**Kick-off: heavy load carrying AGV with lift and fixture**

The body shop moves car rear floors to the welding cell by forklift. We need a driverless carrier that brings one floor at a time, docks, raises it for hand-over and returns. We will build 50 a year.

**Load and workpiece**
- Payload 500 kg. Raise it 100 mm at 20 mm/s.
- The floor has four seats. Measured from the vehicle's middle, two lie 340 mm behind it and 165 mm to each side, 1,355 mm above the ground when lowered. Two lie 340 mm ahead and 495 mm to each side, at 1,565 mm, with 17 mm locating holes.
- The workpiece reaches 1,040 mm behind the vehicle's middle.
- Present it within 3 mm sideways; the cell's clamps then take over.

**Driving**
- 0.75 m/s forward, and able to reverse. The vehicle's middle must be able to follow a curve of 2 m radius.
- Concrete floor with 2 % slopes and 8 mm dips; 5 to 40 °C, with grinding dust.
- Without the workpiece, at most 2,000 mm long and 1,700 mm wide.
- Empty mass at most 800 kg, for the maintenance hoist.

**Power**
- 48 V system, 3.3 kW installed, 8 hours between charges.
- It must take our chargers' two-pole 350 A plug with 24 V pilot contacts.

**Safety and service**
- ISO 3691-4, with an emergency stop in reach on all four sides.
- Routine service with the fixture in place.
- A dead vehicle must roll off the line without its drives.

**Cost**
- 40,000 dollars a vehicle in parts and labour. One-off tooling for the whole series is at most 20,000 dollars.

Processes and suppliers are open.

**Design reasoning**

**What 1,300 kg asks of the floor**

At the brief's limits the loaded vehicle weighs 800 + 500 = 1,300 kg. I assume a rolling resistance of 0.018 and want 0.3 m/s² up the 2 % slope. That takes 1,300 × (9.81 × 0.038 + 0.3) = 875 N. A protective stop at 1.5 m/s² takes 1,950 N.

On one 250 mm drive wheel the stop alone would be 244 Nm. Two wheels share it at 122 Nm each, and each needs 55 Nm to climb and accelerate. So I use two driven wheels.

A pair on a common axle in the middle would steer by speed difference, but the load is centred there and I want the lift under it. I put one steered drive wheel at each end, 1,000 mm apart on the centre line, with four swivel castors at the corners. In automatic running the leading wheel may turn 30° and the trailing one 5°, which puts the turning centre 1,000 / (tan 30° + tan 5°) = 1,504 mm from the centre line, and 1.55 m from the vehicle's middle.

Rigidly mounted drive wheels would hang in the air over an 8 mm dip, because the castors bridge it. Each drive module therefore slides ±10 mm on four 25 mm posts, under four springs of 11.2 N/mm. Fitted 45 mm short of their free length, they push with 4 × 505 N. With about 63 kg of module, the tyre carries 2.6 kN whatever the payload. At a friction of 0.6 it grips with 198 Nm, and with 164 Nm at the bottom of the travel, which still covers the 122 Nm stop.

The tyre's braking force acts about 420 mm below the carrier plate. In plain bushes 225 mm long overall, with a friction of 0.15, the 975 N of a stop would cause 2 × 975 × 423 / 225 × 0.15 = 550 N of friction, over a quarter of the spring force. I buy ball bushes.

**Stacking the drive over its wheel**

Gearbox and motor together are 250 mm long. In line with the axle they would reach 290 mm from the steering axis, and the chassis webs stand 222 mm to the side. So the motor lies above the wheel and an 08B chain, 15 to 30 teeth, comes down to the axle. With a 25:1 gearbox the ratio is 50:1. A 2.4 Nm servo gives 120 Nm before losses, rated here at 100, and 57 rpm at the wheel is 0.75 m/s. The chain pulls 100 Nm / 0.061 m = 1.6 kN, against 5.5 kN allowed on the gearbox bearings. The 2.5 Nm motor brake gives 125 Nm at the wheel, so it stops the vehicle without locking the tyre.

The fork hangs from a crossed roller bearing. A 400 W servo steers it through 50:1 and a 20 to 100 tooth gear pair. I estimate 55 Nm to turn a loaded wheel; the drive is set to 100 Nm. The traction cables make one free turn above the carrier and pass through the bearing's bore, which takes up ±100° of steering.

**One ram in the middle**

Four corner jacks would need four synchronised screws where the castors stand. One central ram needs one screw. It lifts payload, fixture and its own weight, about 6.6 kN. A 10 mm lead asks 6,600 × 0.010 / 2π = 10.5 Nm, or 12 Nm with friction. The worm gearbox is good for 70 Nm, and 3,000 rpm through 25:1 gives 20 mm/s. The motor is the traction type, brake included.

The ram is 254 mm C45 tube, hard chromed, in an aluminium barrel. It slides on two acetal rings. A closed ring would grow about 1 mm in diameter over 35 K, against 0.2 mm of play, so both rings are split with an 8 mm gap. Two bronze keys stop rotation, and the ends of their slots are the lift's stops.

Battery and electrical cabinet could go in line with the lift, but even set crosswise the battery, 250 mm wide, would stretch the 1,766 mm vehicle to 2,016 mm, over the limit before the cabinet has a place. The allowed width has room, so they sit on either side of the lift.

**Fixture and mass**

A 15 mm base plate carries four profile posts and a frame of 50 mm profile, with rests at the workpiece's four seats. One round pin and one diamond pin locate the part without fighting its hole spacing. Base, foot, head and seat plates hold about 30.6 million mm³. In steel they would add 158 kg and take the vehicle past 800 kg, so they are 6061 aluminium.

**Processes for fifty a year**

The tooling limit rules out a moulded cover: a mould for a 1,650 × 1,030 mm hood would use up the allowance by itself. The hood is 2 mm sheet, laser cut, rolled to 100 mm corners and welded. The chassis is laser-cut S235 plate, 6 and 10 mm, with slotted webs that locate each other for welding. The guide posts' seats are milled afterwards, because welding moves them. Round parts are turned; frame rails are sawn from stock profile. Motors, gearboxes, castors, bearings, wheels and sensors are bought.

**Seeing people, keeping dust out**

From 0.75 m/s a stop takes 0.75² / 3 = 0.19 m, more than a rubber edge can give, so sensors must see first. The front scanner looks out 263 mm above the floor and would pass over a person lying down, 200 mm high. A second one scans at 137 mm. Two radars cover the rear, and safety edges cross both ends. Nothing watches the flanks, so sideways travel is locked out in automatic. Drives and controls sit in a gasketed cabinet with filtered air.

**Building and servicing it**

Chassis first, then castors, drive modules, lift, cabinet, battery, hood and fixture. A side door opens on isolator, main fuse, filters, grease nipple and cabinet lid; two hatches open on chains and steering gears. Two jack screws per module, reached through plugged holes in the hood, lift the drive wheel so that a dead vehicle rolls on its castors.

**Check against the brief**

- Payload: the lift has 8 kN for 6.6 kN. Two castors on one diagonal would carry about 380 kg each at 1,300 kg, and are rated 600. The thin base plate gives an estimated 1 to 2 mm at the posts; to be tested.
- Stroke, lifting speed and seat positions: met, 100 mm at 20 mm/s, between stops 110 mm apart. The rests' tops stand at 1,275 + 58 + 22 = 1,355 mm and 1,275 + 268 + 22 = 1,565 mm, 340 mm behind and ahead of the middle and 165 and 495 mm to each side. The sensors report at 2 and 98 mm; the motor's encoder measures the last 2 mm at each end.
- Speed, reverse and radius: met, 0.75 m/s forward, 0.3 m/s in reverse, and 1.55 m.
- Slope and dips: met on calculation; the floor's friction is to be tested.
- Temperature and dust: the lift's rings and the closed cabinet allow for them; the whole vehicle is to be tested.
- Size: met, 1,766 mm over the bumpers and 1,500 mm over the fixture.
- Mass: my budget is 600 kg, but the pieces add up to about 690 kg. Under 800; to be weighed.
- Sideways position: missed in the worst case. At full lift the rings are 195 mm apart, and each has 0.3 mm of play, its seat included, so the tall rests can move 1.8 mm. Key play adds 0.4 mm. Pins of 16 mm would play 0.5 mm in the workpiece's holes, so they are 16.5 mm and play 0.25. The floor-code reader adds 0.2 mm and 0.1°, which is another 1.9 mm at those rests, 1,114 mm ahead of it. Together that is 1.8 + 0.4 + 0.25 + 0.2 + 1.9 = 4.55 mm against 3; how much of it occurs is to be tested. It needs a second reader under the front end, with its own floor code, which holds the readers' error at the rests to 0.2 mm: 1.8 + 0.4 + 0.25 + 0.2 = 2.65 mm. The reader's place beside the low scanner, clear of its view, and its lead's way into the cabinet are to be worked out. The 0.35 mm left over must cover the steering onto the codes, which only a trial at a dock can show. The codes are to be set there by the raised rests, since 1 mm of lean across the castors, 744 mm apart, moves these by 1,665 / 744 = 2.2 mm.
- Power: met, 3,050 W of motors plus a 240 W converter, at 48 V.
- Eight hours: 4.8 kWh allows 600 W on average; to be tested.
- Charging plug: met if the chargers use the Anderson SBX350, as the vehicle's socket does, with two poles, 350 A and pilot contacts. The brief names no make, so the body shop has to confirm it.
- Emergency stops: met on all four sides. Two on the front and one at the far rear corner would leave the near side and the rear face with none, so one more button of the same kind sits at the near front corner and one on the rear face. The rest of ISO 3691-4 is to be verified on the finished vehicle.
- Routine service: the door and hatches are reached with the fixture in place. The front chain faces away from its hatch until that wheel is steered across, so tensioning it there is to be tested. Replacing the battery or a drive module means lifting off fixture and hood.
- Dead vehicle: met when empty, with 690 / 2 = 345 kg on each of two castors, missed with the workpiece aboard. With 500 kg aboard and the drive wheels raised, two castors on one diagonal could carry (690 + 500) / 2 = 595 kg each, against 600 rated. That leaves no margin, so the workpiece comes off first. To roll off loaded, it needs castors of a higher rating at the same height; their swivel room and price are to be worked out. The model below has neither these castors nor the second code reader, and is not to be released before it has them.
- Cost: not costed. Priced parts and labour hours are to be set against the 40,000 dollars, and welding jigs and other tooling against the 20,000, before release. Sheet, plate, stock profile and the shared motor type serve it.

Three more weak spots are mine. The workpiece overhangs the rear bumper by 157 mm, so only the radars protect it in reverse. Their stop field reaches past its rear edge by the full stopping distance, and is never shortened to dock; docking in reverse may then need a fenced cell, a question to the body shop that is still open. Chains and gears run open under the hood, where grinding dust can wear them; covers, or an interval for cleaning and renewal, must be worked out before release. Parts whose dowel holes are reamed together must be replaced as sets.

design.py (build123d, millimetres) builds the pieces and their assembly, and ends with product, the parts list, where each made piece names the folder of its shop programs. Its other words: bodies: what moves as one, the first standing still; joins: how the copies of a body hold; joints: a tree, each at 0 in the pose drawn; stops: copies that meet at the end of a range; couples: gears, screws, belts and cables; rolls: how it runs on the floor; springs: their two ends; cables: drawn only; order: each copy with the way it comes from, and how far; show: about six seconds of the product at work; along: threaded on before the wire is fixed; carries: the load of its use; yearly: how many are made in a year; spec: the ratings, loads, sizes and flows of such a product; drives: what moves each axis; tools: tool points with their payload; tolerances: datums, sizes and fits that matter, by piece. Part 1 of 6:

FILE: design.py
"""Heavy-load carrying AGV: two steered drive wheels, four castors, a lift ram and a fixture for a car's rear floor. +x is the front."""

import functools
import math

from build123d import *


# ---- Metric screws
PITCH = {3: 0.5, 4: 0.7, 5: 0.8, 6: 1, 8: 1.25, 10: 1.5, 12: 1.75, 16: 2}
CORE = {3: 2.5, 4: 3.3, 5: 4.2, 6: 5, 8: 6.8, 10: 8.5, 12: 10.2, 16: 14}
CLEAR = {3: 3.4, 4: 4.5, 5: 5.5, 6: 6.6, 8: 9, 10: 11, 12: 13.5}
COUNTERBORE = {6: (11, 7), 8: (14, 9), 10: (18, 11)}  # diameter, depth
CAP_HEAD = {3: (5.5, 2.5), 4: (7, 3), 5: (8.5, 4), 6: (10, 5), 8: (13, 6), 10: (16, 8), 12: (18, 10)}  # diameter, key
BUTTON_HEAD = {4: (7.6, 2.2, 2.5), 5: (9.5, 2.75, 3), 6: (10.5, 3.3, 4), 8: (14, 4.4, 5)}  # diameter, height, key
KEYWAY = {16: (5, 3, 2.3), 20: (6, 3.5, 2.8), 25: (8, 4, 3.3), 30: (8, 4, 3.3)}  # DIN 6885 by shaft: width, depth in shaft, in hub
SUNK_HEAD = {6: (13.44, 4), 8: (17.92, 5)}  # ISO 10642: diameter, key
LEAD_IN = 0.5
EDGE_BREAK = 0.4  # x 45 degrees, on the cut edges of skin, chassis and fixture that a hand meets
SENSOR_D, SENSOR_PITCH, SENSOR_REACH = 12, 1, 28  # M12x1 barrel; reach from its collar to its face
SENSOR_NUT = {12: 17, 18: 24}  # across flats, by barrel

# ---- Body
LENGTH, WIDTH, HEIGHT, CORNER = 1650, 1030, 640, 100
SHEET = 2
NOSE, FLANK = LENGTH / 2 - SHEET, WIDTH / 2 - SHEET  # inner faces of the skin
SKIRT_LOW = 40
WAIST, WAIST_X, HEM, HEM_X, SEAM_R = 245, 520, 62, 455, 30  # the joint of hood and skirt: high at the ends, low along the middle
SEAM_GAP = 1
WELD_X, WELD_Y = -680, -380  # butt welds of the hood's wall, on the far side and on the front
SCAN_SLOT_X, SCAN_SLOT_TOP = 632, 280
LOW_SLOT, LOW_SCAN_Z = (430, 36), 137  # in the front skirt; a person who lies on the floor is 200 high in ISO 3691-4
WINDOW_W, WINDOW_TOP, WINDOW_T = 545, 485, 6
STATUS_H, STATUS_Z = 32, 595
LAMP_X, LAMP_Y, LAMP_H, LAMP_Z = 695, 412, 48, 497
LENS_T, LENS_LAP = 3, 10
LAMP_CHANNEL, LAMP_DEPTH, LAMP_FLOOR, LED_ROW = 60, 12, 3, 15  # aluminium channel behind the lens
HANDLE_X, HANDLE_Z, HANDLE_W, HANDLE_H = 603, 557, 124, 84
HANDLE_CUP, HANDLE_CUP_Y, BACKING_T = (70, 42), -8, 4
HANDLE_SCREWS = [(x, y) for x in (-48, 48) for y in (-29, 29)]
SOCKET_X, SOCKET_Z, SOCKET_CUT = -474, 307, (76, 40)
SOCKET_SEAT = SOCKET_Z + SOCKET_CUT[1] / 2 - 3  # the socket hangs under its bracket
SOCKET_SCREWS = [(45, -17.5), (45, 17.5)]  # in from the wall, and across
BRACKET_T = 4
PANEL_X, PANEL_CUT = 710, (96, 136)
PANEL_SCREWS = [(x, y) for x in (-55, 55) for y in (-75, 75)]
BUTTON_YS = (-300, -250, -200, -150, 230, 280)
PANEL_HOLE = 22.3  # IEC 60947-5-1 control devices
STOP_Y, STOP_Z, SIDE_STOP_X, REAR_STOP_Y = 300, 605, -703, -345  # stop buttons on the front, at the far rear and near front corners, and on the rear beside the status bar, over 600 high as ISO 13850 asks
KEY_Y, KEY_Z = -120, 560  # key switch on the front
PENDANT_Y, PANEL_SOCKET_D, PANEL_SOCKET_OUT, PANEL_SOCKET_IN = 0, 20, 26, 14  # beside it, the socket for the service pendant
AERIAL_Y, AERIAL_Z, AERIAL_HOLE = 120, 560, 16.5
LEAD_HOLES, GROMMET_HOLE = [(-290, -90), (212, -82)], 12
POWDER_ROOM = 0.2  # the grommets' holes are cut so much wider, as the coat closes them
RAM_HOLE = 284  # the hood lifts off over the ram's cap
HOOD_HOLE = 7  # for M5, with play for the rolled walls
DOOR, DOOR_Z, DOOR_TAB_X, DOOR_TAB_LOW = (800, 510), 345, 330, 110  # service door in the far side, before cabinet, isolator, main fuse and grease nipple
HATCH, HATCH_X, HATCH_Z, HATCH_TAB_Z = (180, 220), 530, 390, 80  # beside it, a hatch before the chain and gears of each drive module
HINGE_L, HINGE_W, HINGE_T, HINGE_PIN, HINGE_SPAN = 60, 25, 4, 5, 300
LATCH_IN, LATCH_L, CAM_L, CAM_T, CAM_SQUARE = 50, 18, 40, 3, 8  # from the door's edge
JACK_HOLE = 16  # plugged holes over the jack screws, just clear of the fixture's base
LUG_HOLE = 40  # plugged holes over the lifting lugs, which pass the collar of a DIN 580 M16 eye bolt
HOOD_LEAD_X, HOOD_SADDLE_Y = -240, 150  # the charging leads cross under the hood's top in two saddles
VENT, VENT_PITCH, VENT_Z = (80, 7), (650, 16), 125  # in the door, on each side of the cabinet
GUARD_X, GUARD_Y, GUARD_LOW, GUARD_HOLE = 713, 230, 226, 86  # keeps hands in the scanner's slot from the drive
STIFFENER, STIFFENER_T, STIFFENER_XS = 30, 3, (-580, -170, 170, 580)
TAB_W, TAB_H, TAB_T, TAB_EDGE = 30, 45, 5, 12
TAB_X, TAB_LOW_X, TAB_END_Y = 592, 430, 375
STANDOFF_H, STANDOFF_FOOT = 10, 20
BOARD_T = 1.6
STATUS_BOARD, STATUS_PITCH, STATUS_HOLES, STATUS_LED_Y = (180, 60), 182, [(-60, -23), (60, -23)], 14
STATUS_PLUGS = [(45, -15), (-45, -15)]  # in and out, on the back
HOOD_BOX_X, HOOD_BOX_Y = 400, -385
BOX_SCREWS, BOX_PORTS, BOX_H = [(-67, 0), (67, 0)], [(x, y) for y in (-14, 14) for x in (-40, 0, 40)], 25
BUMPER_Z, BUMPER_H, BUMPER_OUT = 66, 34, 58
BUMPER_WRAP, EDGE_WRAP = 48, 42  # channel and rubber follow each corner for so many degrees
CHANNEL_D, CHANNEL_T, CHANNEL_MOUTH = 22, 3, 18
BUMPER_SCREW_YS = [120 * k for k in range(-3, 4)]
EDGE_LEAD_Y, LEAD_HOLE = -300, 10

# ---- Chassis
WEB_T, WEB_Y, BAY = 6, 225, 260  # the middle bay ends at x = BAY
FLOOR_TOP = 50
DECK_UNDER, DECK_T = 195, 10
DECK_TOP = DECK_UNDER + DECK_T
HOOD_ROOM = 4  # the hood slides down past the chassis by this
SLOT_PLAY = 0.2
WELL_D = 290
WEB_HOLE = (110, 60)
DECK_WINDOW, DECK_WINDOW_AT = (130, 150), (435, 320)
FLOOR_WINDOW, FLOOR_WINDOW_YS = (330, 80), (-418, -318, 285)  # under battery tray and cabinet
DECK_LEAD_X, SCANNER_LEAD = 790, (690, 20)
LOW_GUARD_X = 680  # keeps hands in the low scanner's slot from the front wheel
LUG_X, LUG_Y, LUG_TOP, LUG_W, LUG_T, LUG_THREAD = 285, 475, 635, 50, 25, 16  # just under the hood; slings rise from here between the inner rails
LUG_POST, LUG_POST_WALL = 40, 3
CASTOR_X, CASTOR_Y = 600, 372
CASTOR_D, CASTOR_W, CASTOR_TRAIL, CASTOR_PLATE_T = 160, 50, 55, 6
CASTOR_BOLTS = [(x, y) for x in (-52.5, 52.5) for y in (-40, 40)]  # EN 12532 plate, 105 x 80

# ---- Gearmotors: flange, length, pilot, bolt circle, screw, shaft, shaft length, key length
DRIVE_GEARBOX = dict(size=80, length=110, pilot=60, circle=70, screw=6, shaft=20, reach=40, key=32, clamp=5)
STEER_GEARBOX = dict(size=60, length=75, pilot=40, circle=52, screw=5, shaft=16, reach=35, key=25, clamp=4)
LIFT_GEARBOX = dict(size=80, length=165, shaft=20, key=50, clamp=5)  # size and length are its input's, along the worm
DRIVE_MOTOR = dict(size=80, stator=80, brake=35, pilot=70, circle=90, screw=6, shaft=19)
STEER_MOTOR = dict(size=60, stator=85, brake=0, pilot=50, circle=70, screw=5, shaft=14)
MOTOR_FLANGE, MOTOR_SHAFT_L, ENCODER_L = 8, 25, 25
CLAMP_Z, CLAMP_SLIT, CLAMP_SEAT = 15, 1.5, 5  # the clamp hub of a gearbox: its screw from the motor's face, its slit, and the seat of the screw's head
MOTOR_PLUG_Y, MOTOR_PLUG_RISE = 11, 10
DRIVE_RATIO, STEER_RATIO, LIFT_RATIO = 25, 50, 25
SHOULDER, SHAFT_THREAD = 3.5, 12.5  # of an output shaft: its shoulder from the gearbox's face, and the DIN 332 thread in its end

# ---- Roller chain 08B-1 and its sprockets
CHAIN_PITCH, CHAIN_ROLLER, CHAIN_PLATE_H, TOOTH_W = 12.7, 8.51, 11.8, 7.2
SMALL_TEETH, BIG_TEETH, DRIVE_LINKS = 15, 30, 50
CHAIN_SLACK = 0.2  # off the centres, so that the chain sags a little
SMALL_HUB, SMALL_L, BIG_HUB, BIG_L = 45, 28, 55, 50


def pitch_radius(teeth):
    return CHAIN_PITCH / 2 / math.sin(math.pi / teeth)


def chain_centres(first, second, links):
    """The distance between two sprockets for a chain of so many links."""
    centres = links * CHAIN_PITCH / 4
    for _ in range(8):
        lean = math.asin((pitch_radius(first) - pitch_radius(second)) / centres)
        centres = (links - first * (0.5 + lean / math.pi) - second * (0.5 - lean / math.pi)) * CHAIN_PITCH / 2 / math.cos(lean)
    return round(centres - CHAIN_SLACK, 2)


# ---- Drive module, about its steering axis, with the chain on -y
DRIVE_X = 500
WHEEL_D, WHEEL_W, WHEEL_RIM, WHEEL_BORE = 250, 80, 210, 30
AXLE_Z = WHEEL_D / 2
BEARING_D, BEARING_OD, BEARING_W, BEARING_SHOULDER = 25, 52, 15, 44  # 6205
BEARING_SEAT, JOURNAL = BEARING_W + 0.2, BEARING_D + 0.01  # the axle floats 0.2 each way; k5
SPACER_L, SPACER_D, SPACER_NOSE, SPACER_NOSE_L = 8, 38, 32, 2
CHEEK_Y, CHEEK_T, CHEEK_W, CHEEK_FOOT_R = WHEEL_W / 2 + SPACER_L, 20, 170, 45
CHEEK_SCREW_X, CHEEK_DOWEL_X, CHEEK_THREAD, DOWEL_D, DOWEL_L, DOWEL_SEAT = 74, 53, 20, 6, 20, 12
CHEEK_FIXINGS = [(-40, 60), (40, 60)]  # hold it on the mill
MOTOR_Z = AXLE_Z + chain_centres(SMALL_TEETH, BIG_TEETH, DRIVE_LINKS)
MOTOR_GAP = 90
GEARBOX_PLATE, GEARBOX_PLATE_T, TAKE_UP = (96, 160), 8, 7  # it slides up the cheek to tension the chain, which takes out 2 % of wear
PLATE_SCREWS = [(along, across) for along in (-30, 30) for across in (-64, 64)]
SPROCKET_Y = CHEEK_Y + BEARING_W + SPACER_L  # the big sprocket's hub begins here
CHAIN_Y = SPROCKET_Y + BIG_L / 2
AXLE_END = SPROCKET_Y + BIG_L - 0.5
AXLE_KEYS = [(0, 50, WHEEL_BORE), (CHAIN_Y - 1, 45, BEARING_D)]  # middle, length, shaft
AXLE_THREAD = 22
MODULE, GEAR_TEETH, PINION_TEETH, BACKLASH = 2.5, 100, 20, 0.2
GEAR_Z, GEAR_T, GEAR_BORE, GEAR_RECESS, GEAR_RELIEF = 366, 25, 70, 3, 134
GEAR_THREAD = 12
CLAMP_Y, CLAMP_H, CLAMP_SCREW_X = 48, 16, 22  # the traction cables are clamped under the ring gear
PINION_X = -MODULE * (GEAR_TEETH + PINION_TEETH) / 2
PINION_Z, PINION_FACE, PINION_L, PINION_HUB, END_WASHER_T = GEAR_Z - 1, 27, 35, 30, 3
PINION_RECESS = 25  # the end washer lies flush in it: the traction motor's plug swings under the pinion, and rises as the chain is taken up
STEER_Z = PINION_Z + PINION_L + SHOULDER  # the steering gearbox's face, sunk in a cup to bring its bearings near the mesh
CUP_D, CUP_BORE, CUP_FLOOR, CUP_FLANGE, CUP_FLANGE_T, CUP_CIRCLE = 74, 62, 6, 98, 6, 86
SLEW_D, SLEW_OD, SLEW_W, SLEW_RACE, SLEW_INNER, SLEW_OUTER, SLEW_HOLES, SLEW_SINK = 80, 165, 22, 124, 97, 148, 10, 5.4  # RU124
SLEW_Z, SLEW_SEAT = GEAR_Z + GEAR_T - GEAR_RECESS, SLEW_OD + 0.15
HUB_D, HUB_T, HUB_SPIGOT, HUB_BORE = 114, 6, 10, 60
CARRIER_Z, CARRIER_T, CARRIER_EDGE, CARRIER_WAIST = SLEW_Z + SLEW_W + HUB_T, 15, 35, (180, 90)
CARRIER_TOP = CARRIER_Z + CARRIER_T
ACCESS_HOLE = 20  # each cheek screw is steered under one, so that a tyre is changed with the head left together
TARGET_R, STOP_ANGLE, STOP_SCREW, LIMIT_SCREW = 105, 110, 10, 12  # the screws meet at 102 degrees
STEER_RANGE = 100
POST_X, POST_Y, POST_D, POST_SEAT, POST_THREAD = 165, 185, 25, 3, 24  # h6 shafts, in seats that are milled in the welded deck
GUIDES = [(x, y) for x in (-POST_X, POST_X) for y in (-POST_Y, POST_Y)]
BUSH_D, BUSH_L, BUSH_PILOT, BUSH_FLANGE, BUSH_FLANGE_T, BUSH_CIRCLE, BUSH_SINK = 40, 112, 7, 62, 8, 51, 5.1  # long linear ball bush; two on each post, back to back
TRAVEL = 10
SPRING_Z = CARRIER_TOP + BUSH_FLANGE_T
BRIDGE_Z, BRIDGE_W, BRIDGE_T = CARRIER_TOP + BUSH_L - BUSH_PILOT + TRAVEL, 50, 10
SPRING_WIRE, SPRING_OD, SPRING_COILS, SPRING_FREE, SPRING_FITTED = 6, 55, 10, 152, BRIDGE_Z - SPRING_Z  # 11.2 N/mm, 505 N each as fitted: 2.6 kN on the wheel, 2.2 kN in a dip
JACK_X = 125  # the heads of two screws end the wheel's droop; run in by twice the travel, they lift it off the floor, and a dead vehicle rolls on its castors
JACKS = [(JACK_X, side * POST_Y) for side in (-1, 1)]
COIL_R, COIL_PITCH = 80, 56  # the traction cables' free turn over the carrier
SADDLE_SCREW_X, SADDLE_EYE = 27, 32

# ---- Lift
RAM_D, RAM_BORE, RAM_SEAT, RAM_SEAT_L, RAM_CIRCLE, RAM_THREAD = 254, 230, 231, 5, 242, 16
LIFT_STROKE, LIFT_OVERRUN = 100, 5
LIFT_RANGE = (-LIFT_OVERRUN, LIFT_STROKE + LIFT_OVERRUN)
LIFT_PLATE, LIFT_PLATE_T = (596, 452), 12  # it goes down between the drive modules' carriers
LIFT_TOP = DECK_TOP + LIFT_PLATE_T
LIFT_BOLTS = [(x, y) for x in (-280, 280) for y in (-150, 0, 150)]
BATTERY_LEAD_X, BATTERY_SADDLE_Y = 263, 100  # the battery's leads cross the lift plate in two saddles
LIFT_WINDOW, LIFT_WINDOW_AT = (130, 56), (160, 168)
WORM_CENTRES, WORM_CASE, WORM_FACE, WORM_HUB = 50, (120, 150, 88), 100, 35  # hollow-shaft worm gearbox, size 50; its motor's face from the screw's axis
WORM_SCREWS = [(x, y) for x in (-45, 45) for y in (-45, 75)]
SCREW_D, SCREW_LEAD, SCREW_L, SCREW_Z, SCREW_JOURNAL, SCREW_END = 32, 10, 230, 270, 65, 80  # DIN 69051 ball screw 32 x 10
NUT_D, NUT_L, NUT_FLANGE, NUT_FLATS, NUT_FLANGE_T = 50, 90, 80, 62, 12
NUT_ROOM, SLIDE_WASHER_T, SHOULDER_L = 2, 2, 16  # the nut floats 0.5 each way on shoulder screws, under a PTFE washer: only the guide rings take side load
GREASE_ANGLE, GREASE_PORT, GREASE_PORT_ANGLE, GREASE_PORT_Z, GREASE_COIL_R = 202.5, 8, 112.5, 240, 95  # a hose winds from the nut round the screw, and out through the barrel
GREASE_BLOCK, GREASE_BLOCK_AT, GREASE_BLOCK_Z, GREASE_SCREW_X = (44, 20, 30), (-350, 485), 20, 15  # it ends at a nipple behind the door
NUT_BOLTS = [(32.5 * math.cos(math.radians(a)), 32.5 * math.sin(math.radians(a))) for a in (0, 45, 135, 180, 225, 315)]
TAPER_W, TAPER_SPAN = 16.25, 50  # a pair of 30205, back to back
THRUST_FLANGE, THRUST_FLANGE_T, THRUST_D, THRUST_H, THRUST_PILOT, THRUST_PILOT_L, THRUST_CIRCLE = 110, 14, 70, 53, 60, 5, 90
FOOT_Z, FOOT_D, FOOT_RIM, FOOT_RING_D, FOOT_RING_H = 300, 259, 8, 252, 20
FOOT_H = FOOT_RIM + FOOT_RING_H
SPIGOT_L = 4
RAM_KEY_Z, RAM_KEY_L, RAM_KEY_W, RAM_KEY_H, RAM_KEY_SINK = 365, 60, 22, 24, 5  # a braked turn with the payload gives 870 N m: 3.2 kN on each of two keys
RAM_KEY_SCREWS = [(-15, 0), (15, 0)]
BARREL_D, BARREL_STOCK, BARREL_BORE, BARREL_BORE_L, BARREL_TOP, BARREL_CIRCLE, BARREL_THREAD = 294, 260, 262, 220, 628, 278, 20
GLAND_D, GLAND_H, WIPER_H, KEEPER_T, KEEPER_THREAD = 266, 25, 5, 3, 12
SLIDE_PLAY, RING_GAP = 0.2, 8  # the guide rings are split: 40 K change their length by 3.6, and their play by 0.04
LIMIT_RELEASE, LIMIT_LIFTS = 7, (2, 98)  # a sensor holds until the foot's lower edge is so far past its axis; each switches 7 before a stop
LIMIT_ZS = [FOOT_Z + lift - LIMIT_RELEASE for lift in LIMIT_LIFTS]
LIMIT_D, LIMIT_REACH = 18, 15.5
CAP_Z, CAP_D, CAP_T, CAP_PILOT, CAP_CIRCLE = 689, 280, 16, 40, 250
CAP_DOWEL_L = 40  # two dowels clock ram, cap and base plate to each other

# ---- Fixture
BASE_Z, BASE_L, BASE_W, BASE_T = CAP_Z + CAP_T, 1230, 790, 15  # 120 N/mm2 at the cap in an emergency stop with the payload
BASE_LEAD_HOLES, PLUG_HOLE = [(-420, 70), (340, -90)], 18  # an M12 plug passes
FIXTURE_BOX, BOX_THREAD = (365, 10), 8
PLATE_T, BAR_W = 20, 110
STAND_X, STAND_Y, STAND, STAND_L, STAND_THREAD = 505, 345, 70, 410, 22
PORTS = [(x, y) for x in (-STAND / 4, STAND / 4) for y in (-STAND / 4, STAND / 4)]
STAND_HOLE, STAND_HOLE_DOWN, STAND_WALL = 8, 10, 4  # in the inward face, under the head bar
STAND_Z = BASE_Z + BASE_T + PLATE_T
FLAT_Z, FLAT_W, FLAT_H, FLAT_L = STAND_Z + STAND_L + PLATE_T, 80, 20, 700
FLAT_SCREW_YS = (-270, -110, 110, 270)
RAIL_Z, RAIL = FLAT_Z + FLAT_H + PLATE_T, 50
RAIL_SLOT = dict(mouth=8, lip=4.5, wide=20, deep=12.2)  # slot 8 profile system
STAND_SLOT = dict(mouth=10, lip=2.5, wide=17, deep=10)
FLAT_SLOT = dict(mouth=5, lip=1.8, wide=9, deep=6)
FRAME_L, FRAME_W, END_CAP_T = 1260, 1500, 4
END_RAIL_X, SIDE_RAIL_Y, INNER_RAIL_X = (FRAME_L - RAIL) / 2, (FRAME_W - RAIL) / 2, 340
ANCHOR_X, ANCHOR_D = 540, 8
SEAT_L, SEAT_W, SEAT_Y, SEAT_SCREW_Y = END_RAIL_X - INNER_RAIL_X + RAIL, 360, 190, 120
CORNER_PLATE = 130
CORNER_SCREWS = [(0, -45), (0, -85), (-45, 0), (-85, 0)]  # from where the rails' middles cross
STRAP_W, STRAP_L, STRAP_T, STRAP_SPAN, STRAP_PITCH = 50, 100, 10, 68, 26
RESTS = {"Short": (-INNER_RAIL_X, 165, 58), "Tall": (INNER_RAIL_X, 495, 268)}  # x, y, length of the post
REST_FOOT, REST_FOOT_T, REST_SCREW_Y = (70, 90), 15, 32
REST_D, REST_THREAD, PAD_D, PAD_T, PIN_D, PIN_SEAT, PIN_OUT = 36, 20, 70, 22, 16, 18, 25
REST_Z = RAIL_Z + RAIL + REST_FOOT_T
DIAMOND, DIAMOND_ROOT = (24, 11), 0.5  # one pin is round; the other is relieved to two lands, square to the line between them
PART_SENSOR_X, PART_SENSOR_Y = 395, 55  # in a seat plate, either side of its middle
TIE_AT = (398, -150, 1095)  # a tie gathers the sensors' leads

# ---- Electrics
BATTERY, BATTERY_Y, BATTERY_POSTS = (460, 250, 260), -368, (180, 210)
TRAY_H, TRAY_PLAY, MAT_T = 40, 6, 6
TRAY_SCREWS = [(x, y) for x in (-180, 180) for y in (-90, 90)]
BATTERY_Z = FLOOR_TOP + BRACKET_T + MAT_T
HOLD_W, HOLD_SCREW_X = 40, 285
BACK_Y = WEB_Y + WEB_T / 2  # the cabinet stands against the far web, between the cross webs
CABINET_X, CABINET_FRONT, CABINET_TOP, CABINET_FLOOR = 250, 494, 604, FLOOR_TOP + SHEET
MOUTH, LID, LID_SCREW_SPAN, LID_STANDOFF = 460, 496, 478, (7.1, 6)  # squares, about the door's middle: the lid comes out through the door
GASKET_T = 6  # the standoffs let the lid squeeze it to 4
BACK_W, BACK_LOW, BACK_TOP, BACK_T = 454, 100, 555, 6  # the control plate; x on it runs as seen through the door
BACK_FACE = BACK_Y + SHEET + BACK_T
BACK_SCREWS, BACK_TOP_SCREWS = [(x, z) for x in (-205, 205) for z in (135, 185)], [(x, 530) for x in (-205, 205)]
SERVO_XS, SERVO_Z, SERVO, SERVO_EARS = (-160, -80, 0, 80, 160), 470, (45, 130, 85), [(-16, 71), (16, -71)]
DIN_X, DIN_Z, DIN_L, DIN_SCREW_X = 0, 300, 452, 219  # EN 60715 rail, 35 x 7.5
DIN_UNITS = {  # x, width, depth
    "Brake relay": (201, 22.5, 95), "Speed monitor": (165, 45, 95), "Control breaker": (124, 18, 75), "Converter": (85, 55, 95), "Safety controller": (30, 45, 95),
    "Radio": (-14, 35, 80), "Vehicle controller": (-95, 120, 70), "Terminal block": (-185, 50, 95)}
DIN_UNIT_H = 100
LAMP_BOARD, LAMP_BOARD_AT, LAMP_BOARD_HOLES = (100, 60), (-60, 140), [(x, y) for x in (-45, 45) for y in (-25, 25)]
LAMP_PLUGS = {"supply": (-30, 19), "inputs": (5, 19), "lamps": (0, -19), "sounder": (29, -19)}
CLINCH_D, CLINCH_L = 4.2, 14
BUS_Y, POWER_Y = 368, 440
POWER_UNITS = {  # x, y, z, length, width, height, x of its terminals from its middle
    "Main fuse": (350, 355, DECK_TOP, 90, 36, 35, (-30, 30)),
    "Isolator": (355, POWER_Y, DECK_TOP, 70, 66, 55, (20, -20)),
    "Charge contactor": (-170, POWER_Y, CABINET_FLOOR, 66, 56, 70, (-20, 20)),
    "Contactor": (150, POWER_Y, CABINET_FLOOR, 66, 56, 70, (20, -20)),
    "Bus block": (-5, BUS_Y, CABINET_FLOOR, 390, 40, 35, (185, -155, -115, -75, 5, 45, 85, 165))}
POLE_Y, POLE_Z, PLUG_TAIL = 17, 16.5, 92  # where the leads leave a charging connector
HOOD_SOCKET_AT = (-412, POWER_Y - POLE_Y)  # behind the door; the hood's charging leads plug in here
EAR, EAR_T, STUD_H = 9, 4, 14
FAN, FAN_T, FAN_HOLE, FAN_SCREW = 92, 25, 88, 41.25
FILTER, FILTER_T, FILTER_THREAD, FILTER_AT = 104, 14, 10, (385, 470)  # inlet and outlet, high in the cabinet's sides
TRUNK_SOCKET_Y, AERIAL_SOCKET_Y, CABINET_SOCKET_Z = 400, 360, 565  # the hood's leads plug in outside the cabinet
LEAD_ROWS, DATA_Z, SIGNAL_Z = (42, 60, 78), 216, 234  # sensor leads leave through the sides, so far out from the control plate
WHEEL_LEAD_Z, MOTOR_LEAD_ZS, LIMIT_LEAD_XS, LIMIT_LEAD_Z = 582, (585, 566), (-16, 16), 575
FEED_Z, MANAGEMENT_YS, MANAGEMENT_Z = 320, (345, 398), 385  # the battery's plus lead, and the two leads of its management
SEAL_HOLES = {4: 10, 6: 12, 9: 14, 11: 16}  # by cable
BUZZER_AT, BUZZER_SCREW_Y = (470, 470), 32
SCANNER_X, SCANNER, SCANNER_Z, SCANNER_EAR_H = 774, 80, 213, 35
SCANNER_SCREW_X, SCANNER_SCREW_Z, SCANNER_FOOT = 22, 229, 20
CRADLE_SCREWS = [(-SCANNER_FOOT, -SCANNER_FOOT), (SCANNER_FOOT, SCANNER_FOOT)]  # a cradle under the deck takes the other diagonal
RADAR_DEEP, RADAR_W, RADAR_H, RADAR_EAR = 64, 80, 128, 50
RADAR_X, RADAR_Y, RADAR_TOE = -760, 90, 35  # two look across each other through the rear window, to 84 degrees; the bumper's corners lie at 81, the load's at 73
READER_H = 87  # the code reader hangs 100 over the floor

LOW = (Align.CENTER, Align.CENTER, Align.MIN)
HIGH = (Align.CENTER, Align.CENTER, Align.MAX)
X, Y, Z = Vector(1, 0, 0), Vector(0, 1, 0), Vector(0, 0, 1)


# ======== Features that many pieces share
def facing(origin, z_dir, x_dir=None):
    return Location(Plane(origin, x_dir=x_dir, z_dir=z_dir))


def level(points, z):
    return [(x, y, z) for x, y in points]


def ring_of(diameter, count, start=0):
    turns = [math.radians(start + 360 * k / count) for k in range(count)]
    return [(diameter / 2 * math.cos(a), diameter / 2 * math.sin(a)) for a in turns]


def holes(diameter, places, depth=None):
    with Locations(*places):
        Hole(diameter / 2, depth)


def drill_depth(size, thread):
    return thread + 3 * PITCH[size]


def tapped(size, places, thread):
    """Blind tapped holes."""
    holes(size, places, thread)
    holes(CORE[size], places, drill_depth(size, thread))


def counterbored(size, places):
    with Locations(*places):
        CounterBoreHole(CLEAR[size] / 2, COUNTERBORE[size][0] / 2, COUNTERBORE[size][1])


def countersunk(size, places):
    with Locations(*places):
        CounterSinkHole(CLEAR[size] / 2, SUNK_HEAD[size][0] / 2, counter_sink_angle=90)


def section(*corners):
    """Half the section of a round piece, from (diameter, z) or (diameter, z, chamfer)."""
    with BuildSketch(Plane.XZ) as half:
        Polygon(*[(c[0] / 2, c[1]) for c in corners], align=None)
        for d, z, size in [c for c in corners if len(c) == 3]:
            chamfer(half.vertices().sort_by_distance((d / 2, z, 0))[0], size)
    return half.sketch


def keyway(shaft, middle, length):
    """A closed keyway on the +x side of a shaft along z."""
    width, depth, _ = KEYWAY[shaft]
    with BuildSketch(Plane.YZ.offset(shaft / 2 - depth)) as slot:
        with Locations((0, middle)):
            SlotOverall(length, width, rotation=90)
    return slot.sketch


def keyed_bore(shaft):
    width, _, depth = KEYWAY[shaft]
    with BuildSketch() as bore:
        Circle(shaft / 2)
        Rectangle(shaft / 2 + depth, width, align=(Align.MIN, Align.CENTER))
    return bore.sketch


def bent_strip(corners, thickness=BRACKET_T, plane=Plane.XZ):
    """The edge of a bent bracket, through the corners of its middle line; every bend has one thickness as its inner radius."""
    with BuildSketch(plane) as edge:
        with BuildLine():
            FilletPolyline(*corners, radius=1.5 * thickness)
        trace(line_width=thickness)
    return edge.sketch


def trough(inside, high):
    """The middle line of a U that stands on z = 0."""
    mid, wall = BRACKET_T / 2, (inside + BRACKET_T) / 2
    return [(-wall, high), (-wall, mid), (wall, mid), (wall, high)]


# ======== Standard parts
def hex_socket(key, z):
    with BuildSketch(Plane.XY.offset(z)) as socket:
        RegularPolygon(key / 2, 6, major_radius=False)
    return socket.sketch


@functools.cache
def make_cap_screw(size, length):
    head, key = CAP_HEAD[size]
    with BuildPart() as screw:
        revolve(section((0, -length), (size, -length, 0.5), (size, 0), (head, 0), (head, size, size / 12), (0, size)), Axis.Z)
        extrude(hex_socket(key, size), -0.55 * size, mode=Mode.SUBTRACT)
    return screw.part


@functools.cache
def make_button_screw(size, length):
    head, high, key = BUTTON_HEAD[size]
    with BuildPart() as screw:
        with BuildSketch(Plane.XZ):
            with BuildLine():
                Polyline((0.4 * size, high), (0, high), (0, -length), (size / 2, -length), (size / 2, 0), (head / 2, 0), (head / 2, 0.15 * high))
                RadiusArc((head / 2, 0.15 * high), (0.4 * size, high), -0.6 * head)
            make_face()
        revolve(axis=Axis.Z)
        extrude(hex_socket(key, high), -0.6 * high, mode=Mode.SUBTRACT)
    return screw.part


def make_sunk_screw(size, length):
    head, key = SUNK_HEAD[size]
    with BuildPart() as screw:
        revolve(section((0, -length), (size, -length, 0.5), (size, (size - head) / 2), (head, 0), (0, 0)), Axis.Z)
        extrude(hex_socket(key, 0), -0.4 * size, mode=Mode.SUBTRACT)
    return screw.part


def make_shoulder_screw():
    """ISO 7379, 8 with M6; its shoulder seats on z = 0."""
    top = SHOULDER_L + 5.5
    with BuildPart() as screw:
        revolve(section((0, -11), (6, -11, 0.5), (6, -2.6), (4.6, -2.6), (4.6, 0), (8, 0), (8, SHOULDER_L), (13, SHOULDER_L), (13, top, 0.5), (0, top)), Axis.Z)
        extrude(hex_socket(4, top), -3.3, mode=Mode.SUBTRACT)
    return screw.part


def make_set_screw(size, length):
    with BuildPart() as screw:
        revolve(section((0, -length), (size, -length, 1), (size, 0, 0.4), (0, 0)), Axis.Z)
        extrude(hex_socket(size / 2, 0), -size / 2, mode=Mode.SUBTRACT)
    return screw.part


def make_nut(size, flats, high):
    with BuildPart() as nut:
        extrude(hex_socket(flats, 0), high)
        Hole(size / 2)
    return nut.part


def make_ring(bore, outside, high):
    """A washer, or one ring of a ball bearing."""
    with BuildPart() as ring:
        Cylinder(outside / 2, high, align=LOW)
        Hole(bore / 2)
    return ring.part


def make_dowel(diameter, length):
    with BuildPart() as dowel:
        Cylinder(diameter / 2, length, align=LOW)
        chamfer(dowel.edges().filter_by(GeomType.CIRCLE), diameter / 10)
    return dowel.part


def make_key(width, high, length):
    with BuildPart() as key:
        with BuildSketch():
            SlotOverall(length, width)
        extrude(amount=high)
    return key.part


def make_slot_nut():
    with BuildPart() as nut:
        with BuildSketch(Plane.YZ):
            Polygon((-6.75, 0), (-6.75, -4), (-4.35, -6.4), (4.35, -6.4), (6.75, -4), (6.75, 0), (3.9, 0), (3.9, 1.2), (-3.9, 1.2), (-3.9, 0), align=None)
        extrude(amount=11, both=True)
        Hole(4)
    return nut.part


def make_bonded_standoff():
    with BuildPart() as standoff:
        revolve(section((0, 0), (STANDOFF_FOOT, 0), (STANDOFF_FOOT, 1), (6, 1), (6, STANDOFF_H), (3, STANDOFF_H), (3, 2), (0, 2)), Axis.Z)
    return standoff.part


def make_grommet(bore, hole):
    lip, rim = hole + 1.2, hole + 3
    with BuildPart() as grommet:
        revolve(section((bore, -SHEET - 2), (lip, -SHEET - 2, 0.8), (lip, -SHEET), (hole, -SHEET), (hole, 0), (rim, 0), (rim, 2, 0.8), (bore, 2)), Axis.Z)
    return grommet.part


def make_lead_bush():
    """Long enough for end plate, skirt and bumper channel."""
    length = WEB_T + SHEET + CHANNEL_T
    with BuildPart() as bush:
        revolve(section((6, -length), (LEAD_HOLE, -length, 0.5), (LEAD_HOLE, 0), (14, 0), (14, 2), (6, 2, 1)), Axis.Z)
    return bush.part


def make_split_bush():
    """Slit along one side, so that it goes round a lead that has its plug on"""
    with BuildPart() as bush:
        revolve(section((6, -BASE_T), (PLUG_HOLE, -BASE_T, 0.5), (PLUG_HOLE, 0), (PLUG_HOLE + 4, 0), (PLUG_HOLE + 4, 2), (6, 2, 1)), Axis.Z)
    return bush.part


def make_blanking_plug(hole):
    lip = hole + 2.5
    with BuildPart() as plug:
        revolve(section((0, 1), (hole + 4, 1, 0.6), (hole + 4, 0), (hole, 0), (hole, -SHEET), (lip, -SHEET), (lip, -SHEET - 2, 0.8), (hole - 4, -SHEET - 2), (hole - 4, 0), (0, 0)), Axis.Z)
    return plug.part


def make_cable_tie():
    with BuildPart() as tie:
        with BuildSketch():
            SlotCenterToCenter(4, 6.4)
            with Locations((0, -5)):
                Rectangle(6, 5)
            SlotCenterToCenter(4, 4, mode=Mode.SUBTRACT)
        extrude(amount=2, both=True)
    return tie.part


def make_grease_nipple():
    """DIN 71412 A, M6."""
    with BuildPart() as nipple:
        revolve(section((0, -5.5), (6, -5.5, 0.6), (6, 3), (4.9, 4.4), (4.9, 5.8), (6.5, 6.8), (6.5, 7.9), (3.2, 10.5), (0, 10.5)), Axis.Z)
        extrude(hex_socket(7, 0), 3)
    return nipple.part


ELBOW_MOUTH = (16, 0, 9)


def make_grease_elbow():
    """M6, for a 4 mm hose, which leaves along +x."""
    with BuildPart() as elbow:
        revolve(section((0, -5.5), (6, -5.5, 0.6), (6, 0), (9.5, 0), (9.5, 15, 1), (0, 15)), Axis.Z)
        extrude(hex_socket(10, 0), 4)
        with Locations(facing(ELBOW_MOUTH, X)):
            Cylinder(4.5, ELBOW_MOUTH[0], align=HIGH)
    return elbow.part


def make_panel_socket(barrel):
    """A sealed socket for a round hole, with the plug or cap that sits on it."""
    with BuildPart() as socket:
        revolve(section((0, -PANEL_SOCKET_IN), (barrel, -PANEL_SOCKET_IN, 0.5), (barrel, 0), (barrel + 8, 0), (barrel + 8, 4, 0.5), (barrel + 3, 4), (barrel + 3, PANEL_SOCKET_OUT, 2), (0, PANEL_SOCKET_OUT)), Axis.Z)
    return socket.part


def make_sensor(barrel, reach):
    """A threaded sensor that looks along -z; its lock nut seats on z = 0."""
    with BuildPart() as sensor:
        revolve(section((0, -reach), (barrel, -reach, 0.5), (barrel, 42 - reach), (9, 42 - reach), (9, 50 - reach), (0, 50 - reach)), Axis.Z)
        extrude(hex_socket(SENSOR_NUT[barrel], 0), 4)
    return sensor.part


# ======== Hood and skirts
def plan_band(outer, inner):
    """The strip of the body's plan that lies between two insets from its skin."""
    with BuildSketch() as band:
        RectangleRounded(LENGTH - 2 * outer, WIDTH - 2 * outer, CORNER - outer)
        RectangleRounded(LENGTH - 2 * inner, WIDTH - 2 * inner, CORNER - inner, mode=Mode.SUBTRACT)
    return band.sketch


def below_seam(rise):
    """From the side: all that lies under the joint of hood and skirt."""
    with BuildSketch(Plane.XZ.shift_origin((0, 0, rise))) as below:
        Polygon((-LENGTH, -WAIST), (LENGTH, -WAIST), (LENGTH, WAIST), (WAIST_X, WAIST), (HEM_X, HEM), (-HEM_X, HEM), (-WAIST_X, WAIST), (-LENGTH, WAIST), align=None)
        fillet(below.vertices().filter_by_position(Axis.X, -WAIST_X, WAIST_X), SEAM_R)
    return below.sketch


def on_side(x, z, side):
    return facing((x, side * WIDTH / 2, z), side * Y, -side * X)


def on_end(y, z, end):
    return facing((end * LENGTH / 2, y, z), end * X, end * Y)


HOOD_SCREWS = [on_side(end * x, z + TAB_EDGE, side) for side in (-1, 1) for end in (-1, 1) for x, z in ((TAB_X, WAIST), (TAB_LOW_X, HEM))] + [on_end(side * TAB_END_Y, WAIST + TAB_EDGE, -1) for side in (-1, 1)]
HANDLES = [on_side(end * HANDLE_X, HANDLE_Z, side) for side in (-1, 1) for end in (-1, 1)]
STOPS = [on_end(-STOP_Y, STOP_Z, 1), on_end(STOP_Y, STOP_Z, 1), on_side(SIDE_STOP_X, STOP_Z, 1), on_end(REAR_STOP_Y, STOP_Z, -1), on_side(-SIDE_STOP_X, STOP_Z, -1)]
KEY_SWITCH, PENDANT, AERIAL = on_end(KEY_Y, KEY_Z, 1), on_end(PENDANT_Y, KEY_Z, 1), on_end(AERIAL_Y, AERIAL_Z, 1)
DOORWAY, HATCHWAYS = on_side(0, DOOR_Z, 1), [on_side(end * HATCH_X, HATCH_Z, 1) for end in (1, -1)]
DOOR_STOPS = [Rot(0, 0, turn) * Pos(along, SEAM_GAP + TAB_EDGE - across / 2)  # the latch catches behind the first
              for turn, across, along in ((90, DOOR[0], 0), (90, DOOR[0], -DOOR_TAB_LOW), (180, DOOR[1], -DOOR_TAB_X), (180, DOOR[1], DOOR_TAB_X))]
HATCH_SCREWS = [Rot(0, 0, turn) * Pos(side * HATCH_TAB_Z, SEAM_GAP + TAB_EDGE - HATCH[0] / 2) for turn in (90, 270) for side in (-1, 1)]
DOOR_HINGES = [facing(((DOOR[0] - SEAM_GAP) / 2, WIDTH / 2 + HINGE_T, DOOR_Z + side * HINGE_SPAN / 2), -Z, -X) for side in (-1, 1)]
LATCH_X = DOOR[0] / 2 - SEAM_GAP - LATCH_IN
JACK_HOLES = [(end * (DRIVE_X + x), y) for end in (1, -1) for x, y in JACKS]
LUGS = [(end * LUG_X, side * LUG_Y) for end in (1, -1) for side in (-1, 1)]
LAMP_RIMS = [(LAMP_Z - way * LAMP_H / 2, way) for way in (1, -1)]  # of the lamps' windows: height, and whether it faces up or down
HOOD_SEAMS = [Plane.XY.offset(HEIGHT - SHEET), Plane.YZ.offset(WELD_X), Plane.ZX.offset(WELD_Y)]  # the walls are welded to the top and to each other


@functools.cache
def hood_walls():
    """The hood's wall all round, with every opening."""
    with BuildPart() as wall:
        extrude(plan_band(0, SHEET), HEIGHT - SHEET)
        extrude(below_seam(SEAM_GAP), WIDTH, both=True, mode=Mode.SUBTRACT)
        with Locations((SCAN_SLOT_X, 0, 0)):  # the front scanner looks out here
            Box(LENGTH, 2 * WIDTH, SCAN_SLOT_TOP, align=(Align.MIN, Align.CENTER, Align.MIN), mode=Mode.SUBTRACT)
        with Locations((-LENGTH / 2, 0, 0)):  # rear window
            Box(CORNER, WINDOW_W, WINDOW_TOP, align=LOW, mode=Mode.SUBTRACT)
        with Locations((-LENGTH / 2, 0, STATUS_Z)):  # status bar
            Box(CORNER, WINDOW_W, STATUS_H, mode=Mode.SUBTRACT)
        with Locations((0, 0, LAMP_Z)), GridLocations(LENGTH, WIDTH, 2, 2):  # corner lamps
            Box(LENGTH - 2 * LAMP_X, WIDTH - 2 * LAMP_Y, LAMP_H, mode=Mode.SUBTRACT)
        with Locations(*HANDLES), Locations((0, HANDLE_CUP_Y)):
            Box(*HANDLE_CUP, 4 * SHEET, mode=Mode.SUBTRACT)
        with Locations(on_side(SOCKET_X, SOCKET_Z, -1)):
            Box(*SOCKET_CUT, 4 * SHEET, mode=Mode.SUBTRACT)
        holes(CLEAR[4], [handle * Pos(x, y) for handle in HANDLES for x, y in HANDLE_SCREWS], 2 * SHEET)
        with Locations(DOORWAY):
            Box(*DOOR, 4 * SHEET, mode=Mode.SUBTRACT)
        with Locations(*HATCHWAYS):
            Box(*HATCH, 4 * SHEET, mode=Mode.SUBTRACT)
        holes(HOOD_HOLE, HOOD_SCREWS, 2 * SHEET)
        holes(PANEL_HOLE, STOPS + [KEY_SWITCH], 2 * SHEET)
        holes(AERIAL_HOLE, [AERIAL], 2 * SHEET)
        holes(PANEL_SOCKET_D + 0.5, [PENDANT], 2 * SHEET)
    return wall.part


def hood_wall(mode):
    with BuildPart() as wall:
        add(hood_walls())
        with Locations((WELD_X, WELD_Y, 0)):
            Box(LENGTH, WIDTH, HEIGHT, align=(Align.MIN, Align.MIN, Align.MIN), mode=mode)
    return wall.part


def make_hood_near_wall():
    return hood_wall(Mode.SUBTRACT)


def make_hood_far_wall():
    return hood_wall(Mode.INTERSECT)


def make_hood_top():
    with BuildPart() as top:
        with BuildSketch():
            RectangleRounded(LENGTH, WIDTH, CORNER)
            with Locations((PANEL_X, 0)):
                RectangleRounded(*PANEL_CUT, 2, mode=Mode.SUBTRACT)
        extrude(amount=SHEET)
        Hole(RAM_HOLE / 2)
        holes(CLEAR[4], [(PANEL_X + x, y) for x, y in PANEL_SCREWS])
        holes(PANEL_HOLE, [(PANEL_X, y) for y in BUTTON_YS])
        holes(GROMMET_HOLE + POWDER_ROOM, LEAD_HOLES)
        holes(JACK_HOLE, JACK_HOLES)
        holes(LUG_HOLE, LUGS)
    return top.part


def make_service_door():
    """It lies flush in the wall."""
    with BuildPart() as door:
        with BuildSketch():
            RectangleRounded(DOOR[0] - 2 * SEAM_GAP, DOOR[1] - 2 * SEAM_GAP, 3)
            with Locations((0, VENT_Z)), GridLocations(*VENT_PITCH, 2, 7):
                SlotOverall(*VENT, mode=Mode.SUBTRACT)
        extrude(amount=SHEET)
        holes(PANEL_HOLE, [(LATCH_X, 0)])
    return door.part


def make_hatch():
    """It lies flush in the wall, on four tabs."""
    with BuildPart() as hatch:
        with BuildSketch():
            RectangleRounded(HATCH[0] - 2 * SEAM_GAP, HATCH[1] - 2 * SEAM_GAP, 3)
        extrude(amount=SHEET)
        holes(CLEAR[5], HATCH_SCREWS)
    return hatch.part


def make_hinge_leaf(pinned):
    """Half a hinge, about its pin; the two leaves meet when the door is folded right back."""
    with BuildPart() as leaf:
        Box(HINGE_W, HINGE_T, HINGE_L, align=(Align.MIN, Align.MAX, Align.CENTER))
        Box(2 * HINGE_T + 1, 4 * HINGE_T, HINGE_L, align=LOW, mode=Mode.SUBTRACT)
        Cylinder(HINGE_T, HINGE_L / 2, align=HIGH)
        if pinned:
            Cylinder(HINGE_PIN / 2, HINGE_L / 2 - 2, align=LOW)
        else:
            Hole(HINGE_PIN / 2 + 0.05)
    return leaf.part


def make_latch_housing():
    with BuildPart() as housing:
        revolve(section((12.1, -LATCH_L), (22, -LATCH_L, 0.5), (22, 0), (28, 0), (28, 4, 1), (12.1, 4)), Axis.Z)
    return housing.part


CAM_Z = -LATCH_L - 0.1
CAM_SCREW = facing((0, 0, CAM_Z - CAM_T), -Z)


def make_latch_wing():
    with BuildPart() as wing:
        revolve(section((0, CAM_Z), (12, CAM_Z), (12, 4), (24, 4), (24, 10, 1), (0, 10)), Axis.Z)
        with BuildSketch(Plane.XY.offset(10)):
            SlotOverall(52, 9)
        extrude(amount=14)
        with Locations((0, 0, CAM_Z)):
            Box(CAM_SQUARE, CAM_SQUARE, CAM_T - 0.2, align=HIGH)
        holes(6, [CAM_SCREW], 12)
    return wing.part


def make_latch_cam():
    """Cranked, so that its tip draws the door onto a tab."""
    root, tip = CAM_Z - CAM_T / 2, -SHEET - TAB_T - CAM_T / 2
    with BuildPart() as cam:
        extrude(bent_strip([(-9, root), (20, root), (20, tip), (CAM_L, tip)], CAM_T), 9, both=True)
        Box(CAM_SQUARE, CAM_SQUARE, 4 * LATCH_L, mode=Mode.SUBTRACT)
    return cam.part


GUARD_H = SCAN_SLOT_TOP - GUARD_LOW
GUARD_LINE = [(SHEET - FLANK, SCAN_SLOT_X - 4), (-GUARD_Y, GUARD_X), (GUARD_Y, GUARD_X), (FLANK - SHEET, SCAN_SLOT_X - 4)]  # across, and along


def make_slot_roof():
    """Closes the scanner's slot above, and stiffens the wall's edge."""
    with BuildPart() as roof:
        with BuildSketch():
            RectangleRounded(2 * NOSE, 2 * FLANK, CORNER - SHEET)
            Polygon((LENGTH, -WIDTH), (LENGTH, WIDTH), (SCAN_SLOT_X - 8, WIDTH), *[(x - 4, y) for y, x in reversed(GUARD_LINE)], (SCAN_SLOT_X - 8, -WIDTH), align=None, mode=Mode.INTERSECT)
        extrude(amount=SHEET)
        holes(GUARD_HOLE, [(SCANNER_X, 0)])
    return roof.part


def make_slot_wall():
    """Closes the slot behind; it leaves the scanner 210 degrees."""
    with BuildPart() as wall:
        extrude(bent_strip(GUARD_LINE, SHEET), GUARD_H / 2, both=True)
    return wall.part


STIFFENER_L = WIDTH - 40

def make_hood_stiffener():
    with BuildPart() as angle:
        with BuildSketch():
            Rectangle(STIFFENER, STIFFENER_T, align=(Align.MIN, Align.MIN))
            Rectangle(STIFFENER_T, STIFFENER, align=(Align.MIN, Align.MIN))
        extrude(amount=STIFFENER_L / 2, both=True)
    return angle.part


def make_skirt():
    with BuildPart() as skirt:
        extrude(plan_band(0, SHEET), WAIST)
        extrude(below_seam(0), WIDTH, both=True, mode=Mode.INTERSECT)
        with Locations((0, 0, SKIRT_LOW)):
            Box(LENGTH, 2 * WIDTH, WAIST, align=(Align.MIN, Align.CENTER, Align.MIN), mode=Mode.INTERSECT)
        holes(CLEAR[5], [on_end(y, BUMPER_Z, 1) for y in BUMPER_SCREW_YS], 2 * SHEET)
        holes(LEAD_HOLE, [on_end(EDGE_LEAD_Y, BUMPER_Z, 1)], 2 * SHEET)
    return skirt.part


def make_front_skirt():
    with BuildPart() as skirt:
        add(make_skirt())
        with Locations(on_end(0, LOW_SCAN_Z, 1)):  # the low scanner looks out here
            Box(*LOW_SLOT, 4 * SHEET, mode=Mode.SUBTRACT)
    return skirt.part


def make_hood_tab():
    with BuildPart() as tab:
        with BuildSketch():
            with Locations((0, TAB_EDGE - TAB_H / 2)):
                RectangleRounded(TAB_W, TAB_H, 4)
        extrude(amount=TAB_T)
        Hole(5 / 2)
    return tab.part


REAR_WINDOW_H = WINDOW_TOP + LENS_LAP - WAIST - SEAM_GAP


def flat_lens(high, thickness):
    with BuildPart() as lens:
        with BuildSketch():
            RectangleRounded(WINDOW_W + 2 * LENS_LAP, high, 3)
        extrude(amount=thickness)
    return lens.part


def make_rear_window():
    """Smoked acrylic; the two radars look through it."""
    return flat_lens(REAR_WINDOW_H, WINDOW_T)


def make_status_lens():
    return flat_lens(STATUS_H + 2 * LENS_LAP, LENS_T)


def bare_board(size, fixings):
    with BuildPart() as board:
        Box(*size, BOARD_T, align=LOW)
        holes(3.2, fixings)
    return board.part


def make_status_board():
    return bare_board(STATUS_BOARD, STATUS_HOLES)


def corner_band(outer, inner, lap):
    """The part of a plan band that lies behind a corner lamp's window, and by lap beyond it."""
    with BuildSketch() as band:
        add(plan_band(outer, inner))
        with Locations((LAMP_X - lap, LAMP_Y - lap)):
            Rectangle(LENGTH, WIDTH, align=(Align.MIN, Align.MIN), mode=Mode.INTERSECT)
    return band.sketch


LAMP_FRONT = SHEET + LENS_T
LAMP_BACK = LAMP_FRONT + LAMP_DEPTH - LAMP_FLOOR
LAMP_LEAD, LAMP_LEAD_HOLE = (LENGTH / 2 - LAMP_BACK, LAMP_Y + 5, 0), 7


def make_corner_lens():
    with BuildPart() as lens:
        extrude(corner_band(SHEET, LAMP_FRONT, LENS_LAP), LAMP_H / 2 + LENS_LAP, both=True)
    return lens.part


def make_lamp_housing():
    """A channel that carries and cools the LED strip."""
    with BuildPart() as housing:
        extrude(corner_band(LAMP_FRONT, LAMP_FRONT + LAMP_DEPTH, LENS_LAP), LAMP_CHANNEL / 2, both=True)
        extrude(corner_band(0, LAMP_BACK, LENS_LAP), LAMP_CHANNEL / 2 - LAMP_FLOOR, both=True, mode=Mode.SUBTRACT)
        holes(LAMP_LEAD_HOLE, [facing(LAMP_LEAD, X)], LAMP_DEPTH)
    return housing.part


def make_led_strip():
    with BuildPart() as strip:
        extrude(corner_band(LAMP_BACK - 1, LAMP_BACK, -2), LED_ROW + 6, both=True)
        for row in (-1, 0, 1):
            with Locations((LENGTH / 2 - CORNER, WIDTH / 2 - CORNER, row * LED_ROW)), PolarLocations(CORNER - LAMP_BACK + 2, 8, 5, 90):
                Box(3, 8, 8)
    return strip.part


def make_handle():
    with BuildPart() as handle:
        with BuildSketch():
            RectangleRounded(HANDLE_W, HANDLE_H, 4)
        extrude(amount=2.5)
        with Locations((0, HANDLE_CUP_Y, 2.5)):
            Box(HANDLE_CUP[0] - 1, HANDLE_CUP[1] - 1, 22, align=HIGH)
            Box(HANDLE_CUP[0] - 4, HANDLE_CUP[1] - 4, 20.5, align=HIGH, mode=Mode.SUBTRACT)
        with Locations(facing((0, HANDLE_CUP_Y - 6, -3), X)):  # grip
            Cylinder(4.5, HANDLE_CUP[0] - 3)
        with Locations((0, 27, 2.5)):  # recess for the label
            Box(52, 20, 1, mode=Mode.SUBTRACT)
        holes(CLEAR[4], HANDLE_SCREWS)
    return handle.part


def make_handle_backing():
    with BuildPart() as backing:
        with BuildSketch():
            RectangleRounded(HANDLE_W, HANDLE_H, 4)
            with Locations((0, HANDLE_CUP_Y)):
                Rectangle(*HANDLE_CUP, mode=Mode.SUBTRACT)
        extrude(amount=BACKING_T)
        holes(4, HANDLE_SCREWS)
    return backing.part


SOCKET_BRACKET_LINE = [(BRACKET_T / 2, -35), (BRACKET_T / 2, -BRACKET_T / 2), (80, -BRACKET_T / 2)]


def make_socket_bracket():
    """An angle: its top lies on z = 0, its back on x = 0."""
    with BuildPart() as bracket:
        extrude(bent_strip(SOCKET_BRACKET_LINE), SOCKET_CUT[0] / 2, both=True)
        holes(CLEAR[6], SOCKET_SCREWS)
    return bracket.part


def make_charging_socket():
    """Anderson SBX350, lying on z = 0 with its mouth toward -x."""
    with BuildPart() as socket:
        with Locations((-16, 0, 0)):
            Box(PLUG_TAIL + 16, 70, 33, align=(Align.MIN, Align.CENTER, Align.MIN))
        fillet(socket.edges().filter_by(Axis.X), 3)
        with Locations((-16, -POLE_Y, POLE_Z), (-16, POLE_Y, POLE_Z)):
            Box(60, 27, 22, mode=Mode.SUBTRACT)
        with Locations((-16, 0, POLE_Z)):
            Box(24, 2, 40, mode=Mode.SUBTRACT)
        with Locations((2, -POLE_Y, 7), (2, POLE_Y, 7)):  # contacts
            Box(26, 16, 4)
        with Locations((-4, 0, 12), (-4, 0, 21)):  # pilot contacts
            Box(8, 1, 3)
        holes(CLEAR[6], SOCKET_SCREWS)
    return socket.part


def make_touch_panel():
    with BuildPart() as panel:
        with BuildSketch():
            RectangleRounded(126, 166, 4)
        extrude(amount=8)
        Box(PANEL_CUT[0] - 3, PANEL_CUT[1] - 3, 32, align=HIGH)
        with Locations((0, 0, 8)):  # screen
            Box(92, 130, 1, mode=Mode.SUBTRACT)
        holes(4, PANEL_SCREWS, 7)
    return panel.part


def make_push_button():
    with BuildPart() as button:
        revolve(section((0, -30), (20, -30), (20, -16), (22, -16), (22, 0), (25, 0), (25, 2.2, 0.8), (18, 2.2), (18, 1), (17, 1), (17, 2.5), (0, 2.5)), Axis.Z)
    return button.part


def make_stop_body():
    with BuildPart() as body:
        revolve(section((0, -13), (22, -13), (22, 0), (29.5, 0), (29.5, 11, 1), (0, 11)), Axis.Z)
    return body.part


def make_stop_head():
    with BuildPart() as head:
        revolve(section((0, 11), (18, 11), (18, 20), (40, 20, 1.5), (40, 39), (0, 39)), Axis.Z)
        fillet(head.edges().group_by(Axis.Z)[-1], 9)
    return head.part


def make_stop_contacts():
    """Two break contacts on the ring that screws onto the button from behind."""
    with BuildPart() as block:
        with Locations((0, 0, -SHEET)):
            Cylinder(29 / 2, 17, align=HIGH)
        with Locations((0, 0, -19)), GridLocations(10, 0, 2, 1):
            Box(9.7, 38, 28, align=HIGH)
        holes(22, [(0, 0, 0)], 15)
    return block.part
